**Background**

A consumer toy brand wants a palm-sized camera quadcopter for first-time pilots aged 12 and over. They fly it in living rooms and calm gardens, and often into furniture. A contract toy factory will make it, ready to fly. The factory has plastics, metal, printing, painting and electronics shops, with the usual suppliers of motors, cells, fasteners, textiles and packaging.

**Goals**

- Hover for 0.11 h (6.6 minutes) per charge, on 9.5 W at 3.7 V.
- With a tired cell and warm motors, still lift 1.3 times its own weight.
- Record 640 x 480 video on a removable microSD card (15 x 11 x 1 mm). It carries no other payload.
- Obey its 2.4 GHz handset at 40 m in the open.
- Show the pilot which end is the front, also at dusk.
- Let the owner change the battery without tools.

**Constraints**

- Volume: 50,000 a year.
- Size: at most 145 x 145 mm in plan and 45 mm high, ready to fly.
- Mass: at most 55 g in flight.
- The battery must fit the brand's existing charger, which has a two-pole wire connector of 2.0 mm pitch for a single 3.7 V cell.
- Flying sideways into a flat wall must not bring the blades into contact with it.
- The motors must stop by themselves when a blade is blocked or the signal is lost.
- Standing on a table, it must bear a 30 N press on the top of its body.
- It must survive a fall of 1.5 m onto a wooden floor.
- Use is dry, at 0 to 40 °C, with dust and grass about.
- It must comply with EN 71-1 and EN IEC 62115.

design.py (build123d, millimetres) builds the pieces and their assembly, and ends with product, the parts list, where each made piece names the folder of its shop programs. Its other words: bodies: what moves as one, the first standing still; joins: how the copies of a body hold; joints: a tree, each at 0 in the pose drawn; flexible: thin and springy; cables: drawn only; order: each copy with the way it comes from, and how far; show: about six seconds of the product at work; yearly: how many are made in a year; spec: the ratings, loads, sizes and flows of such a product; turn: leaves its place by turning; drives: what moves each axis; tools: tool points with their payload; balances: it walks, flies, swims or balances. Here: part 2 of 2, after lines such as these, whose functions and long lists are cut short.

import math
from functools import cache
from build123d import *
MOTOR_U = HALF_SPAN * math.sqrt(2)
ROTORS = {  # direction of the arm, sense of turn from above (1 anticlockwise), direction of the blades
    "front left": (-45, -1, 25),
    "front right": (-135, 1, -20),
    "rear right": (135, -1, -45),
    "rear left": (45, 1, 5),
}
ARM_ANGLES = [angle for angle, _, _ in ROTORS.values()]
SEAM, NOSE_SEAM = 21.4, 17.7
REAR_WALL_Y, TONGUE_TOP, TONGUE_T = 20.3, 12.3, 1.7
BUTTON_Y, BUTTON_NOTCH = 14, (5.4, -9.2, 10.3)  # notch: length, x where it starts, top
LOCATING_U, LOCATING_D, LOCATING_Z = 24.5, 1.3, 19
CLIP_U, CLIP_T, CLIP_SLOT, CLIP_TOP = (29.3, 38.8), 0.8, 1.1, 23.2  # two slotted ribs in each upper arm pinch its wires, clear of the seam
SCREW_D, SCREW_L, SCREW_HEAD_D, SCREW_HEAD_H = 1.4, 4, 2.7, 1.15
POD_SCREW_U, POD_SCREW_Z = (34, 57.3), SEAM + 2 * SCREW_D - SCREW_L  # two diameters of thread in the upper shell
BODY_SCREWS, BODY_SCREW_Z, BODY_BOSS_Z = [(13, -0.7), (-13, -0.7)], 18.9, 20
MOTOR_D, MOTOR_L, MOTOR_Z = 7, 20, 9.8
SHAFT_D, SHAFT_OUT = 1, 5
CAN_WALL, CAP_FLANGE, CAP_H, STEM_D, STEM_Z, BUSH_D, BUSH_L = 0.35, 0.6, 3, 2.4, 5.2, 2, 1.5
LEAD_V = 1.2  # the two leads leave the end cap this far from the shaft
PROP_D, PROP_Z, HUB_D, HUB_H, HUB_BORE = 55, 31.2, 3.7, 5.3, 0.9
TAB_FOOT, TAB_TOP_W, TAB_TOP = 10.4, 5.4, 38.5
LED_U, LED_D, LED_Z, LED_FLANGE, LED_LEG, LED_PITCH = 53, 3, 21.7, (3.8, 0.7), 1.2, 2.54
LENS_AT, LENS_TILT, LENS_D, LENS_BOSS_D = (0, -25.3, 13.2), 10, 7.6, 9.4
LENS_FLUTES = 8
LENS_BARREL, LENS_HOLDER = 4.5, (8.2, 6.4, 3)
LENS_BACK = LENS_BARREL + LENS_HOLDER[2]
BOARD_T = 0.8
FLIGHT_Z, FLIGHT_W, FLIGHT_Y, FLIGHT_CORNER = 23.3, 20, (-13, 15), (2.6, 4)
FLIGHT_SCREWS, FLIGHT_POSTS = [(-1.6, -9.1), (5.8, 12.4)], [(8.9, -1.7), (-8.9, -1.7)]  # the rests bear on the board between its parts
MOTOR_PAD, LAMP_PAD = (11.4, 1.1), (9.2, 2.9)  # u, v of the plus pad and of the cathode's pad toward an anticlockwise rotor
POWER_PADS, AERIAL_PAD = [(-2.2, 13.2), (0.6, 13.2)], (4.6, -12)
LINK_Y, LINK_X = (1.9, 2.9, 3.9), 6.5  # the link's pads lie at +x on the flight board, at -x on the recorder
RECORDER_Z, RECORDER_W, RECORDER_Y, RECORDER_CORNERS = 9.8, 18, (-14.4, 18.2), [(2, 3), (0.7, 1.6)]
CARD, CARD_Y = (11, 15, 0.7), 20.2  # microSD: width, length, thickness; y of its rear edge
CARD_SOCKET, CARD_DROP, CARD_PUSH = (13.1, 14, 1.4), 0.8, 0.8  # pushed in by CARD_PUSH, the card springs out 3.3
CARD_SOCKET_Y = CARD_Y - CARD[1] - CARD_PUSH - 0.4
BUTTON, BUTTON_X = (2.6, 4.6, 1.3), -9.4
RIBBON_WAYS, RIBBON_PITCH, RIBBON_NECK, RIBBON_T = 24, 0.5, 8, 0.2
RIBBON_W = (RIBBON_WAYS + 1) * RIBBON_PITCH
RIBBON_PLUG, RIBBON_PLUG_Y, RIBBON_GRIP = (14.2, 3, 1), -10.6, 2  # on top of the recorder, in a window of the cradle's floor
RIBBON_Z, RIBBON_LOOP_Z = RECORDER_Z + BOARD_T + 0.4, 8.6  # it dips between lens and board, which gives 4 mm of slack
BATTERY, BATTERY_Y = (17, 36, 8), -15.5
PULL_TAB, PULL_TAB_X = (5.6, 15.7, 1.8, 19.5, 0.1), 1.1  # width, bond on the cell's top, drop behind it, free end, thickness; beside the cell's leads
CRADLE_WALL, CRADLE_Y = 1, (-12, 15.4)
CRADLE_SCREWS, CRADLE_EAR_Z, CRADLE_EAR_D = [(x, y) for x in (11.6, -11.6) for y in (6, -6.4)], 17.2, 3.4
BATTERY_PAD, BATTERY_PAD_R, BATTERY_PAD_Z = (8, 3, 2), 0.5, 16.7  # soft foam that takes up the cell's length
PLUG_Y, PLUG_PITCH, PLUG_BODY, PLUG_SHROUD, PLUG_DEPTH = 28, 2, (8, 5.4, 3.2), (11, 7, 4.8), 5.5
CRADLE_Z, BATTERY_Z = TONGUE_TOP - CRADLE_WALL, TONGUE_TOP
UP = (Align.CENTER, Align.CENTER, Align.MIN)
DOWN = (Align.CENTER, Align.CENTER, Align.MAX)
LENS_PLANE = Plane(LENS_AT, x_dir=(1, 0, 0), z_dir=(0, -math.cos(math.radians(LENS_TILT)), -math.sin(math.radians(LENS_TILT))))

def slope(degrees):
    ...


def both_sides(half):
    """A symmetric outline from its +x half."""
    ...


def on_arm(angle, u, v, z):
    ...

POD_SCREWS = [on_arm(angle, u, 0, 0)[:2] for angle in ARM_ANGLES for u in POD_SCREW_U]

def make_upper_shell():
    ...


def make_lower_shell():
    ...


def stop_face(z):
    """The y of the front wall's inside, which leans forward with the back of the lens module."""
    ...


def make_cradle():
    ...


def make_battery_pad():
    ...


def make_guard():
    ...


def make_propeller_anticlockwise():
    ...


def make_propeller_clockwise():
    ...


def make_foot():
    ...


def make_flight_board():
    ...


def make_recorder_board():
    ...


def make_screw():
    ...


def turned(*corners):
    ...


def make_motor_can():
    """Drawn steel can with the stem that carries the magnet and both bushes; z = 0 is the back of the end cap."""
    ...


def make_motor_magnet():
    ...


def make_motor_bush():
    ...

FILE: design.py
def make_motor_cap():
    r = MOTOR_D / 2
    with BuildPart() as cap:
        add(turned((0, 0), (r, 0), (r, CAP_FLANGE), (r - CAN_WALL, CAP_FLANGE), (r - CAN_WALL, CAP_H), (2.2, CAP_H), (2.2, 1.2), (0, 1.2)))
        with PolarLocations(r, 4, 45):  # staking notches
            Box(1, 0.9, 2 * CAP_FLANGE, mode=Mode.SUBTRACT)
        with Locations((0, LEAD_V), (0, -LEAD_V)):
            Cylinder(0.35, 1.6, mode=Mode.SUBTRACT)
        with Locations((0, 0.95, 1.2), (0, -0.95, 1.2)):  # brushes
            Box(2.4, 0.2, 1.4, align=UP)
    return cap.part


def make_motor_shaft():
    top, r = MOTOR_L + SHAFT_OUT, SHAFT_D / 2
    return turned((0, 1.25), (r, 1.25), (r, 1.6), (0.8, 1.6), (0.8, STEM_Z - 0.05), (r, STEM_Z - 0.05), (r, top - 0.15), (r - 0.15, top), (0, top))


def make_motor_coil():
    """Self-supporting copper cup on the commutator."""
    return turned((0.8, CAP_H + 0.5), (3, CAP_H + 0.5), (3, MOTOR_L - 1.5), (2.65, MOTOR_L - 1.5), (2.65, CAP_H + 1.4), (0.8, CAP_H + 1.4))


def make_lamp():
    with BuildPart() as lamp:
        Cylinder(LED_D / 2, 3.1, align=UP)
        fillet(lamp.edges().sort_by(Axis.Z)[-1], 1)
        Cylinder(LED_FLANGE[0] / 2, LED_FLANGE[1], align=UP)
        with Locations((0, LED_PITCH / 2), (0, -LED_PITCH / 2)):
            Box(0.45, 0.45, LED_LEG, align=DOWN)
    return lamp.part


def make_lens_module():
    """Looks along +z from z = 0."""
    with BuildPart() as lens:
        Cylinder(LENS_D / 2, LENS_BARREL, align=DOWN)
        chamfer(lens.edges().sort_by(Axis.Z)[-1], 0.2)
        with Locations((0, 0, -LENS_BARREL)):
            Box(*LENS_HOLDER, align=DOWN)
        Cylinder(3.1, 0.9, align=DOWN, mode=Mode.SUBTRACT)
        with BuildSketch(Plane.XY.offset(-0.9)):  # fluted focusing face
            Circle(2.75)
            with PolarLocations(2.9, LENS_FLUTES):
                Circle(0.5, mode=Mode.SUBTRACT)
        extrude(amount=1.1)
        with Locations((0, 0, 0.2)):
            Cone(0.35, 0.7, 0.5, align=DOWN, mode=Mode.SUBTRACT)
    return lens.part


def make_ribbon():
    """Flexible circuit from the back of the lens module, through a slack loop, into the recorder's connector; drawn in place."""
    _, y0, z0 = LENS_PLANE.from_local_coords((0, -1.4, -LENS_BACK - RIBBON_T / 2))
    low, rise, end = y0 + (z0 - RIBBON_LOOP_Z) * slope(LENS_TILT), RECORDER_Y[0] - 0.5, RIBBON_PLUG_Y + RIBBON_GRIP
    with BuildPart() as ribbon:
        with BuildSketch(Plane.YZ):
            with BuildLine() as run:
                FilletPolyline((y0, z0), (low, RIBBON_LOOP_Z), (rise, RIBBON_LOOP_Z), (rise, RIBBON_Z), (end, RIBBON_Z), radius=0.9)
            trace(run.line, line_width=RIBBON_T)
        extrude(amount=RIBBON_W, both=True)
        with BuildSketch():  # a neck, and a tail of the connector's width
            Polygon(*both_sides([(RIBBON_NECK / 2, y0 - 1), (RIBBON_NECK / 2, RECORDER_Y[0] + 0.6), (RIBBON_W / 2, RIBBON_PLUG_Y - 1.5), (RIBBON_W / 2, end + 1)]), align=None)
        extrude(amount=SEAM, dir=(0, 0, 1), mode=Mode.INTERSECT)
    return ribbon.part


def make_ribbon_connector():
    """Stands on z = 0, with its mouth at y = 0 toward -y; its flip lock is drawn shut."""
    with BuildPart() as socket:
        Box(*RIBBON_PLUG, align=(Align.CENTER, Align.MIN, Align.MIN))
        with BuildSketch(Plane.YZ):
            with Locations((0, RIBBON_Z - RECORDER_Z - BOARD_T)):
                Rectangle(2 * RIBBON_GRIP, RIBBON_T - 0.02)
                Rectangle(0.4, 0.4, rotation=45)
        extrude(amount=RIBBON_W / 2, both=True, mode=Mode.SUBTRACT)
    return socket.part


def make_card_socket():
    """Push-push socket for a microSD card; hangs under z = 0, with its closed end at y = 0."""
    with BuildPart() as socket:
        Box(*CARD_SOCKET, align=(Align.CENTER, Align.MIN, Align.MAX))
        with Locations((0, CARD_Y - CARD[1] - CARD_PUSH - CARD_SOCKET_Y, -CARD_DROP)):
            Box(CARD[0] - 0.02, CARD[1], CARD[2] - 0.02, align=(Align.CENTER, Align.MIN, Align.CENTER), mode=Mode.SUBTRACT)
    return socket.part


def make_card():
    width, length, thick = CARD
    with BuildPart() as card:
        with BuildSketch():
            Polygon((-width / 2, 0), (width / 2 - 1.3, 0), (width / 2 - 1.3, 5.1), (width / 2, 6.4), (width / 2, length), (-width / 2, length), align=None)
        extrude(amount=thick / 2, both=True)
        with Locations((0, length, -thick / 2)):  # finger ridge
            Box(width, 1.4, 1 - thick, align=(Align.CENTER, Align.MAX, Align.MAX))
    return card.part


def make_button():
    """Side-push tact switch; hangs under z = 0, its plunger toward -x."""
    with BuildPart() as button:
        Box(*BUTTON, align=(Align.MIN, Align.CENTER, Align.MAX))
        with Locations((0, 0, -BUTTON[2] / 2)):
            Box(1.6, 2, 0.9, align=(Align.MAX, Align.CENTER, Align.CENTER))
    return button.part


def make_battery():
    width, length, thick = BATTERY
    with BuildPart() as battery:
        Box(width, length, thick, align=(Align.CENTER, Align.MIN, Align.MIN))
        fillet(battery.edges().filter_by(Axis.Y), 1.5)
        fillet(battery.faces().filter_by(Axis.Y).edges(), 0.25)
    return battery.part


def make_pull_tab():
    """Film stuck to the cell's top and folded down its end, then out between power lead and plugs; the cell's upper rear edge is at y = z = 0."""
    width, bond, drop, tail, thick = PULL_TAB
    with BuildPart() as tab:
        with BuildSketch(Plane.YZ):
            Polygon((-bond, 0), (0, 0), (0, -drop), (tail, -drop), (tail, thick - drop), (thick, thick - drop), (thick, thick), (-bond, thick), align=None)
        extrude(amount=width / 2, both=True)
    return tab.part


def make_battery_plug():
    """Two poles at 2 mm pitch, with a key; its nose is at x = 0."""
    length, width, height = PLUG_BODY
    with BuildPart() as plug:
        Box(length, width, height, align=(Align.MAX, Align.CENTER, Align.CENTER))
        chamfer(plug.faces().sort_by(Axis.X)[-1].edges(), 0.3)
        with Locations((-0.5, 0, height / 2)):
            Box(length - 0.5, 1, 0.5, align=(Align.MAX, Align.CENTER, Align.MIN))
        with BuildSketch(Plane.YZ.offset(-length)):
            with GridLocations(PLUG_PITCH, 0, 2, 1):
                Rectangle(1.4, 1.8)
        extrude(amount=1.5, mode=Mode.SUBTRACT)
    return plug.part


def make_lead_plug():
    """The shrouded mate of the battery's plug; the floor of its pocket is at x = 0."""
    length, width, height = PLUG_SHROUD
    with BuildPart() as plug:
        with Locations((-PLUG_DEPTH, 0, 0)):
            Box(length, width, height, align=(Align.MIN, Align.CENTER, Align.CENTER))
        fillet(plug.edges().filter_by(Axis.X), 0.4)
        with BuildSketch(Plane.YZ):
            Rectangle(PLUG_BODY[1] - 0.02, PLUG_BODY[2] - 0.02)
            with Locations((0, height / 2)):
                Rectangle(1.2, height / 2)
        extrude(amount=-PLUG_DEPTH, mode=Mode.SUBTRACT)
        with BuildSketch(Plane.YZ.offset(length - PLUG_DEPTH)):
            with GridLocations(PLUG_PITCH, 0, 2, 1):
                Rectangle(1.4, 1.8)
        extrude(amount=-1.5, mode=Mode.SUBTRACT)
    return plug.part


def at_motor(name, z=MOTOR_Z):
    return Rot(0, 0, ROTORS[name][0]) * Pos(MOTOR_U, 0, z)


def at_propeller(name):
    return Pos(at_motor(name, PROP_Z).position) * Rot(0, 0, ROTORS[name][2])


def from_below(at, z):
    return Pos(*at, z) * Rot(180, 0, 0)


PLUG_AT = (0.7, PLUG_Y, TONGUE_TOP + PLUG_SHROUD[2] / 2)
FRONT, REAR = list(ROTORS)[:2], list(ROTORS)[2:]

if __name__ == "__main__":
    screw, lamp, foot = make_screw(), make_lamp(), make_foot()
    can, magnet, bush, cap, shaft, coil = make_motor_can(), make_motor_magnet(), make_motor_bush(), make_motor_cap(), make_motor_shaft(), make_motor_coil()
    assembly = Compound(children=[
        Location() * make_lower_shell(),  # Lower shell-1
        Location() * make_upper_shell(),  # Upper shell-1
        Location() * make_cradle(),  # Battery cradle-1
        Pos(0, stop_face(BATTERY_PAD_Z), BATTERY_PAD_Z) * Rot(LENS_TILT - 90, 0, 0) * make_battery_pad(),  # Battery pad-1
        Location() * make_guard(),  # Guard-1
        at_propeller("front left") * make_propeller_clockwise(),  # Front propeller clockwise-1
        at_propeller("front right") * make_propeller_anticlockwise(),  # Front propeller anticlockwise-1
        at_propeller("rear right") * make_propeller_clockwise(),  # Rear propeller clockwise-1
        at_propeller("rear left") * make_propeller_anticlockwise(),  # Rear propeller anticlockwise-1
        *[at_motor(name, 0) * foot for name in ROTORS],  # Foot
        Pos(0, 0, FLIGHT_Z) * make_flight_board(),  # Flight board-1
        Pos(0, 0, RECORDER_Z) * make_recorder_board(),  # Recorder board-1
        *[at_motor(name) * can for name in ROTORS],  # Motor can
        *[at_motor(name) * magnet for name in ROTORS],  # Motor magnet
        *[at_motor(name, MOTOR_Z + z) * bush for name in ROTORS for z in (STEM_Z, MOTOR_L - BUSH_L)],  # Motor bush
        *[at_motor(name) * cap for name in ROTORS],  # Motor end cap
        *[at_motor(name) * shaft for name in ROTORS],  # Motor shaft
        *[at_motor(name) * coil for name in ROTORS],  # Motor coil
        *[at_motor(name, LED_Z) * Pos(LED_U - MOTOR_U, 0, 0) * lamp for name in FRONT],  # Front lamp
        *[at_motor(name, LED_Z) * Pos(LED_U - MOTOR_U, 0, 0) * lamp for name in REAR],  # Rear lamp
        LENS_PLANE.location * make_lens_module(),  # Lens module-1
        Location() * make_ribbon(),  # Camera ribbon-1
        Pos(0, RIBBON_PLUG_Y, RECORDER_Z + BOARD_T) * make_ribbon_connector(),  # Ribbon connector-1
        Pos(0, CARD_SOCKET_Y, RECORDER_Z) * make_card_socket(),  # Card socket-1
        Pos(0, CARD_Y - CARD[1], RECORDER_Z - CARD_DROP) * make_card(),  # Memory card-1
        Pos(BUTTON_X, BUTTON_Y, RECORDER_Z) * make_button(),  # Record button-1
        Pos(0, BATTERY_Y, BATTERY_Z) * make_battery(),  # Battery-1
        Pos(PULL_TAB_X, BATTERY_Y + BATTERY[1], BATTERY_Z + BATTERY[2]) * make_pull_tab(),  # Pull tab-1
        Pos(*PLUG_AT) * make_battery_plug(),  # Battery plug-1
        Pos(*PLUG_AT) * make_lead_plug(),  # Power lead plug-1
        *[from_below(at, POD_SCREW_Z) * screw for at in POD_SCREWS],  # Pod screw
        *[from_below(at, BODY_SCREW_Z) * screw for at in BODY_SCREWS],  # Body screw
        *[from_below(at, FLIGHT_Z) * screw for at in FLIGHT_SCREWS],  # Board screw
        *[Pos(*at, CRADLE_EAR_Z + CRADLE_WALL) * screw for at in CRADLE_SCREWS],  # Cradle screw
    ])


# ---- Wiring
def wire(d, finish, *stations):
    return {"d": d, "finish": finish, "through": [["frame", list(at), list(way)] for at, way in stations]}


def along_arm(angle, hand, d, finish, stations):
    return wire(d, finish, *((on_arm(angle, u, hand * v, z), on_arm(angle, du, hand * dv, dz)) for (u, v, z), (du, dv, dz) in stations))


INBOARD = (-1, 0, 0)
MOTOR_WIRE, LAMP_WIRE, LINK_WIRE, POWER_WIRE = 0.6, 0.25, 0.5, 1.4  # diameters; the power and battery leads are AWG 24
LEAD_Z, LAMP_WIRE_Z = SEAM + 0.9, SEAM + 1.45  # in the clips
MOTOR_WAY = [  # down out of the end cap, up beside the can, through a clip on each side of the screw boss, past the pin, to the pad
    ((MOTOR_U, LEAD_V, MOTOR_Z), (0, 0, -1)), ((MOTOR_U - 2, LEAD_V, MOTOR_Z - 2), INBOARD), ((MOTOR_U - 4, LEAD_V, MOTOR_Z), (0, 0, 1)),
    ((CLIP_U[1] + 2.6, 0.5, LEAD_Z - 2.4), (-0.1, -0.05, 1)), ((CLIP_U[1], CLIP_SLOT / 4, LEAD_Z), INBOARD), ((POD_SCREW_U[0], 1.8, LEAD_Z - 0.1), INBOARD),
    ((CLIP_U[0], CLIP_SLOT / 4, LEAD_Z), INBOARD), ((LOCATING_U, 1.1, LEAD_Z), INBOARD), ((*MOTOR_PAD, FLIGHT_Z - MOTOR_WIRE / 2), INBOARD)]
LAMP_WAY = [
    ((LED_U, LED_PITCH / 2, LED_Z - LED_LEG + 0.2), (-0.7, 0.7, 0.1)), ((MOTOR_U, 4.3, LEAD_Z - 0.2), INBOARD), ((CLIP_U[1], CLIP_SLOT / 4, LAMP_WIRE_Z), INBOARD),
    ((POD_SCREW_U[0], 1.65, LAMP_WIRE_Z - 0.1), INBOARD), ((CLIP_U[0], CLIP_SLOT / 4, LAMP_WIRE_Z), INBOARD), ((LOCATING_U, 1, LAMP_WIRE_Z), INBOARD),
    ((*LAMP_PAD, FLIGHT_Z - LAMP_WIRE / 2), (-1, 0.2, 0))]
AERIAL_WAY = [  # a quarter wave at 2.4 GHz, 29 mm of insulated wire, round the inside of the nose
    ((6.6, -18, 22.2), (0, -1, -0.5)), ((0, -23.6, 19), (-1, 0, 0)), ((-6.6, -19.6, 21), (-0.6, 0.8, 0.7)), ((-8.4, -16.2, 22.6), (-0.4, 1, 0.2))]
LEAD_COLOURS = {-1: ("red plastic", "blue plastic"), 1: ("white plastic", "black plastic")}  # plus and minus, by sense of turn
POLES = ("red plastic", "black plastic")


def motor_pads(name):
    """Where a motor's plus and minus leads land on the flight board. The plus lead runs on the side v = sense."""
    angle, sense, _ = ROTORS[name]
    return [on_arm(angle, MOTOR_PAD[0], hand * MOTOR_PAD[1], 0)[:2] for hand in (sense, -sense)]


def link_wire(k, finish):
    """From the recorder's top, up the cradle's right side, round its front and back along its left side to the flight board.
    Its 75 mm let the two shells lie side by side for soldering and repair"""
    y, end, z, side, bend = LINK_Y[k], LINK_Y[-1 - k], SEAM - 1 + 0.6 * k, 10.5, 1.4
    low, high, turn = RECORDER_Z + BOARD_T + LINK_WIRE / 2, FLIGHT_Z - LINK_WIRE / 2, BATTERY_Y + 4
    return wire(LINK_WIRE, finish, ((-LINK_X, y, low), (-1, 0, 0)), ((bend - side, y, low), (-1, 0, 0)), ((-side, y, low + bend), (0, 0, 1)),
                ((-side, y, z - bend), (0, 0, 1)), ((-side, y - bend, z), (0, -1, 0)), ((-side, turn, z), (0, -1, 0)), ((7 - side, turn - 7, z), (1, 0, 0)),
                ((side - 7, turn - 7, z), (1, 0, 0)), ((side, turn, z), (0, 1, 0)), ((side, end - 4.5, z), (0, 1, 0)),
                ((side, end - 2, high - 0.8), (0, 1, 0.75)), ((side - 2, end, high), (-1, 0, 0)), ((LINK_X, end, high), (-1, 0, 0)))


def into_plug(start, way, side, mouth):
    """A half turn that leaves start along x (way 1 or -1) and comes back to one pole of the plug pair; side 1 is the inner wire."""
    x, y, z = PLUG_AT
    start, end = Vector(start), Vector(start[0], y - side * PLUG_PITCH / 2, z)
    apex = (start + end) / 2 + Vector(way * (end - start).length / 2, 0, 0)
    return (start, (way, 0, 0)), (apex, end - start), (end, (-way, 0, 0)), ((x + mouth - way, end.Y, z), (-way, 0, 0))


def power_wire(pad, side, finish):
    """From the flight board, out under the tail and in a loop back to its plug."""
    step = 0.75 * side
    return wire(POWER_WIRE, finish, ((*pad, FLIGHT_Z - POWER_WIRE / 2), (0, 1, 0)), ((pad[0], 18.6 + step / 2, 22.2), (0, 1, -0.25)),
                ((5.2, 23 + step, 20.6), (1, 0, -0.05)), *into_plug((12.5 - step / 2, 23 + step, 20.5), 1, side, PLUG_SHROUD[0] - PLUG_DEPTH))


def battery_wire(side, finish):
    """From the end of the cell to its plug."""
    cell, z = BATTERY_Y + BATTERY[1], 18.8 - 0.75 * side
    return wire(POWER_WIRE, finish, ((-2.5, cell, z), (-1, 0.5, 0)), *into_plug((-7.5, cell + 1.1, z), -1, side, -PLUG_BODY[0]))


CABLES = [
    *(along_arm(angle, hand, MOTOR_WIRE, finish, MOTOR_WAY) for angle, sense, _ in ROTORS.values() for hand, finish in zip((sense, -sense), LEAD_COLOURS[sense])),
    *(along_arm(angle, hand, LAMP_WIRE, "copper", LAMP_WAY) for angle in ARM_ANGLES for hand in (1, -1)),
    *(link_wire(k, finish) for k, finish in enumerate((*POLES, "white plastic"))),
    *(power_wire(pad, side, finish) for pad, side, finish in zip(POWER_PADS, (1, -1), POLES)),
    *(battery_wire(side, finish) for side, finish in zip((1, -1), POLES)),
    wire(LINK_WIRE, "white plastic", ((*AERIAL_PAD, FLIGHT_Z - LINK_WIRE / 2), (0, -1, 0)), *AERIAL_WAY),
]


def copies(piece, count):
    return [f"{piece}-{k + 1}" for k in range(count)]


def motor(k):
    return [*(f"Motor {part}-{k}" for part in ("can", "magnet", "end cap", "shaft", "coil")), f"Motor bush-{2 * k - 1}", f"Motor bush-{2 * k}"]


PROPELLERS = ["Front propeller clockwise-1", "Front propeller anticlockwise-1", "Rear propeller clockwise-1", "Rear propeller anticlockwise-1"]
LAMPS = copies("Front lamp", 2) + copies("Rear lamp", 2)
UNDER_RECORDER = ["Card socket-1", "Record button-1"]
MOTOR = ("coreless brushed motor 7 x 20, 3.7 V 1.6 A, 50,000 rpm unloaded, 0.75 ohm, 1 mm shaft; two clockwise (plus lead red, minus blue) "
         "and two anticlockwise (plus white, minus black)")
CAMERA = "CMOS camera module OV2640, 2.8 V, 640 x 480 video and 1600 x 1200 stills as JPEG, on its 24-way ribbon"
SCREW = {"bought": f"TAPPING {SCREW_D}x{SCREW_L}"}
RED, BLACK, ORANGE = "#a8122a paint", "black plastic", "#ffa010 plastic"
ABOVE, BELOW, BEHIND = [0, 0, 1], [0, 0, -1], [0, 1, 0]

product = {
    "name": "Camera quadcopter",
    "yearly": 50000,
    "pieces": {
        "Lower shell": {"folder": "lower_shell", "material": "ABS", "finish": RED},
        "Upper shell": {"folder": "upper_shell", "material": "ABS", "finish": RED},
        "Battery cradle": {"folder": "battery_cradle", "material": "ABS", "finish": BLACK},
        "Battery pad": {"folder": "battery_pad", "material": "foam", "finish": "black rubber"},
        "Guard": {"folder": "guard", "material": "PA6", "finish": BLACK},
        "Front propeller clockwise": {"folder": "propeller_clockwise", "material": "PA6", "finish": ORANGE},
        "Front propeller anticlockwise": {"folder": "propeller_anticlockwise", "material": "PA6", "finish": ORANGE},
        "Rear propeller clockwise": {"folder": "propeller_clockwise", "material": "PA6", "finish": BLACK},
        "Rear propeller anticlockwise": {"folder": "propeller_anticlockwise", "material": "PA6", "finish": BLACK},
        "Foot": {"folder": "foot", "material": "foam", "finish": "black rubber"},
        "Flight board": {"folder": "flight_board", "material": "FR4", "finish": "green plastic"},
        "Recorder board": {"folder": "recorder_board", "material": "FR4", "finish": BLACK},
        "Motor can": {"bought": MOTOR, "material": "steel", "finish": "chrome", "grams": 1.3},

        "Motor magnet": {"bought": MOTOR, "material": "steel", "finish": "blackened steel", "grams": 1.3},
        "Motor bush": {"bought": MOTOR, "material": "sintered bronze", "finish": "brass", "grams": 0.02},
        "Motor end cap": {"bought": MOTOR, "material": "PA6", "finish": "white plastic", "grams": 0.1},
        "Motor shaft": {"bought": MOTOR, "material": "stainless steel 420", "finish": "steel", "grams": 0.16},
        "Motor coil": {"bought": MOTOR, "material": "copper", "finish": "copper", "grams": 0.45},
        "Front lamp": {"bought": "white LED lamp, round 3 mm, low dome, 3 V 20 mA", "finish": "clear", "grams": 0.06},
        "Rear lamp": {"bought": "red LED lamp, round 3 mm, low dome, 2 V 20 mA", "finish": "clear", "grams": 0.06},
        "Lens module": {"bought": CAMERA, "finish": BLACK, "grams": 0.5},
        "Camera ribbon": {"bought": CAMERA, "material": "PET", "finish": "#b87020 plastic", "grams": 0.02, "flexible": True},
        "Ribbon connector": {"bought": "FPC connector with flip lock, 24 ways at 0.5 mm, 1 mm high", "finish": "#e8e0cc plastic", "grams": 0.06},
        "Card socket": {"bought": "microSD socket, push-push with spring ejector, 1.4 mm high", "finish": "#e6e4da paint", "grams": 0.35},
        "Memory card": {"bought": "microSD card 1 GB", "finish": BLACK, "grams": 0.25},
        "Record button": {"bought": "side-push tact switch, surface mount, 12 V 50 mA", "finish": BLACK, "grams": 0.05},
        # The thermistor is a resettable fuse in series inside the pack, so two leads do
        "Battery": {"bought": "lithium-polymer pouch cell 3.7 V 380 mAh 25C, with protection circuit and PTC thermistor", "finish": "#c4c8cc plastic", "grams": 10.5},
        "Pull tab": {"bought": "self-adhesive pull tab, polyester film 0.1 mm", "material": "PET", "finish": "white plastic", "grams": 0.03, "flexible": True},
        "Battery plug": {"bought": "two-pole crimp receptacle, 2.0 mm pitch (51005)", "material": "PA6", "finish": "white plastic", "grams": 0.2},
        "Power lead plug": {"bought": "two-pole shrouded crimp plug, 2.0 mm pitch (51006)", "material": "PA6", "finish": "white plastic", "grams": 0.35},
        "Pod screw": SCREW, "Body screw": {**SCREW, "finish": "blackened steel"}, "Board screw": SCREW, "Cradle screw": SCREW,
    },
    "bodies": {"frame": ["Lower shell-1"],
               **{f"{name} rotor": [prop, f"Motor shaft-{k}", f"Motor coil-{k}"] for k, (name, prop) in enumerate(zip(ROTORS, PROPELLERS), 1)}},
    "joins": [
        ["Guard-1", "Upper shell-1", "press"],  # each collar grips its socket by three lands
        *([prop, f"Motor shaft-{k}", "press"] for k, prop in enumerate(PROPELLERS, 1)),
        *([copy, "Upper shell-1", "press"] for copy in copies("Motor can", 4) + LAMPS),
        *([copy, "Lower shell-1", "glue"] for copy in copies("Foot", 4)),  # self-adhesive
        ["Battery pad-1", "Battery cradle-1", "glue"],  # self-adhesive
        *([copy, "Recorder board-1", "solder"] for copy in [*UNDER_RECORDER, "Ribbon connector-1"]),
        ["Camera ribbon-1", "Ribbon connector-1", "press"],  # the connector's flip lock grips it
        ["Memory card-1", "Card socket-1", "press"],  # the socket's contacts and latch hold it
        ["Battery-1", "Battery cradle-1", "snap"],
        ["Pull tab-1", "Battery-1", "glue"],  # self-adhesive
        ["Battery plug-1", "Power lead plug-1", "press"],  # held by their contacts and friction lock, and parted by hand
        ["Power lead plug-1", "Lower shell-1", "rests"],  # in flight the two stiff loops of lead keep the pair on the tongue
    ],
    "joints": [{"name": name, "type": "hinge", "on": "frame", "moves": f"{name} rotor", "at": list(at_motor(name).position), "axis": [0, 0, sense]}
               for name, (_, sense, _) in ROTORS.items()],
    # Direct drive, 0.71 mN m an ampere. Hover: 16,000 rpm, 0.65 mN m, 1 A, 0.75 W of heat in each coil.
    # Full throttle, behind 0.13 ohm of cell, plug and leads: 20,500 rpm, 1.05 mN m, 1.6 A and 80 g of lift in all at 3.7 V; 72 g with warm coils at 3.5 V.
    "drives": [{"joint": name, "by": [f"Motor can-{k}", f"Motor shaft-{k}"], "rated": 0.0007, "peak": 0.001, "speed": 20000 * 6, "brake": False}
               for k, name in enumerate(ROTORS, 1)],
    "tools": [{"on": "Lens module-1", "at": list(LENS_AT), "payload_kg": 0}],
    "balances": True,
    # Rails: VBAT, 3.7 V from the 380 mAh cell through the plug pair and the power lead; 2.6 A in hover, 6.6 A in a burst of full throttle (at most 1 s in any 20 s, otherwise at most 3 A).
    #   +3V0, 40 mA, from the flight board's regulator, for processor, inertial sensor and radio.
    #   +2V8, 90 mA, and +1V2, 40 mA, from the recorder's regulators, for processor, flash, card and camera.
    # Each motor (1.6 A, 4.6 A stalled): plus lead on VBAT, minus lead on its own 5 A MOSFET (Q1 to Q4, with a freewheel diode), through its arm.
    #   The processor reads each motor's back EMF through R14 to R18, and cuts all four within 0.2 s when one is blocked.
    # Each lamp: between VBAT and a series resistor on its own pin of the processor, by two enamelled wires through its arm.
    # Recorder: VBAT, ground and trigger by three link wires. Camera: the ribbon. Inertial sensor: on the flight board. Radio: a wire aerial.
    # There is no brake, encoder, fan or stop button: the plug is the main switch, and resistors hold the gates low until the processor drives them.
    # Firmware, handset and charger are left out
    "cables": CABLES,
    "order": [
        {"put": ["Lower shell-1"]},
        {"put": ["Lens module-1", "Camera ribbon-1"], "path": [list(-2.4 * LENS_PLANE.z_dir), [0, 0, 25]]},
        {"group": "recorder", "steps": [{"put": ["Recorder board-1"]}, *({"put": [copy], "from": BELOW, "travel": 10} for copy in UNDER_RECORDER),
                                        {"put": ["Ribbon connector-1"], "from": ABOVE, "travel": 10}]},
        # The ribbon's tail stands up while the recorder goes in; then it is laid into the open connector from above, and the lock is shut.
        {"put": ["@recorder"], "turn": {"at": [-RECORDER_W / 2, 0, RECORDER_Z], "axis": [0, -1, 0], "angle": 15}, "path": [[1.1, 0, 0.3], [0, 0, 25]]},
        {"group": "cradle", "steps": [{"put": ["Battery cradle-1"]}, {"put": ["Battery pad-1"], "from": ABOVE, "travel": 15}]},
        {"put": ["@cradle"], "from": ABOVE, "travel": 25},  # the link wires are on the recorder by now, and are led up beside it
        {"put": copies("Cradle screw", 4), "from": ABOVE, "travel": 15},
        {"group": "top", "steps": [
            {"put": ["Upper shell-1"]},
            {"put": LAMPS, "from": BELOW, "travel": 15},
            {"put": ["Flight board-1"], "from": BELOW, "travel": 15},
            {"put": copies("Board screw", 2), "from": BELOW, "travel": 15},
            *({"put": motor(k), "from": BELOW, "travel": 25} for k in range(1, 5))]},
        {"put": ["@top"], "from": ABOVE, "travel": 30},  # first all wires are soldered to the flight board and pressed into their clips, with the shells side by side
        {"put": copies("Pod screw", 8) + copies("Body screw", 2), "from": BELOW, "travel": 25},
        {"put": copies("Foot", 4), "from": BELOW, "travel": 10},
        {"put": ["Guard-1"], "from": ABOVE, "travel": 20},
        {"put": PROPELLERS, "from": ABOVE, "travel": 15},
        {"put": ["Memory card-1"], "from": BEHIND, "travel": 30},
        {"group": "cell", "steps": [{"put": ["Battery-1"]}, {"put": ["Pull tab-1"], "from": ABOVE, "travel": 15}]},
        {"put": ["@cell"], "from": BEHIND, "travel": 52},
        {"put": ["Power lead plug-1"], "from": BEHIND, "travel": 15},  # it hangs on the flight board's lead from the start
        {"put": ["Battery plug-1"], "from": [-1, 0, 0], "travel": 10},  # it comes on the battery's lead
    ],
    "show": [
        {"light": True, "seconds": 0.5},
        {"move": {name: 360 for name in ROTORS}, "seconds": 1.5},
        {"move": {name: 2520 for name in ROTORS}, "seconds": 2, "steady": True},
        {"move": {name: 4680 - 720 * sense for name, (_, sense, _) in ROTORS.items()}, "seconds": 2, "steady": True},
    ],
    "spec": {"size": [130, 130, TAB_TOP], "grams": 50, "volts": 3.7, "watts": 9.5, "run_hours": 0.11,
             "loads": [{"on": "Upper shell-1", "newtons": 30, "way": BELOW, "at": [0, 0, 29.4]}]},
}
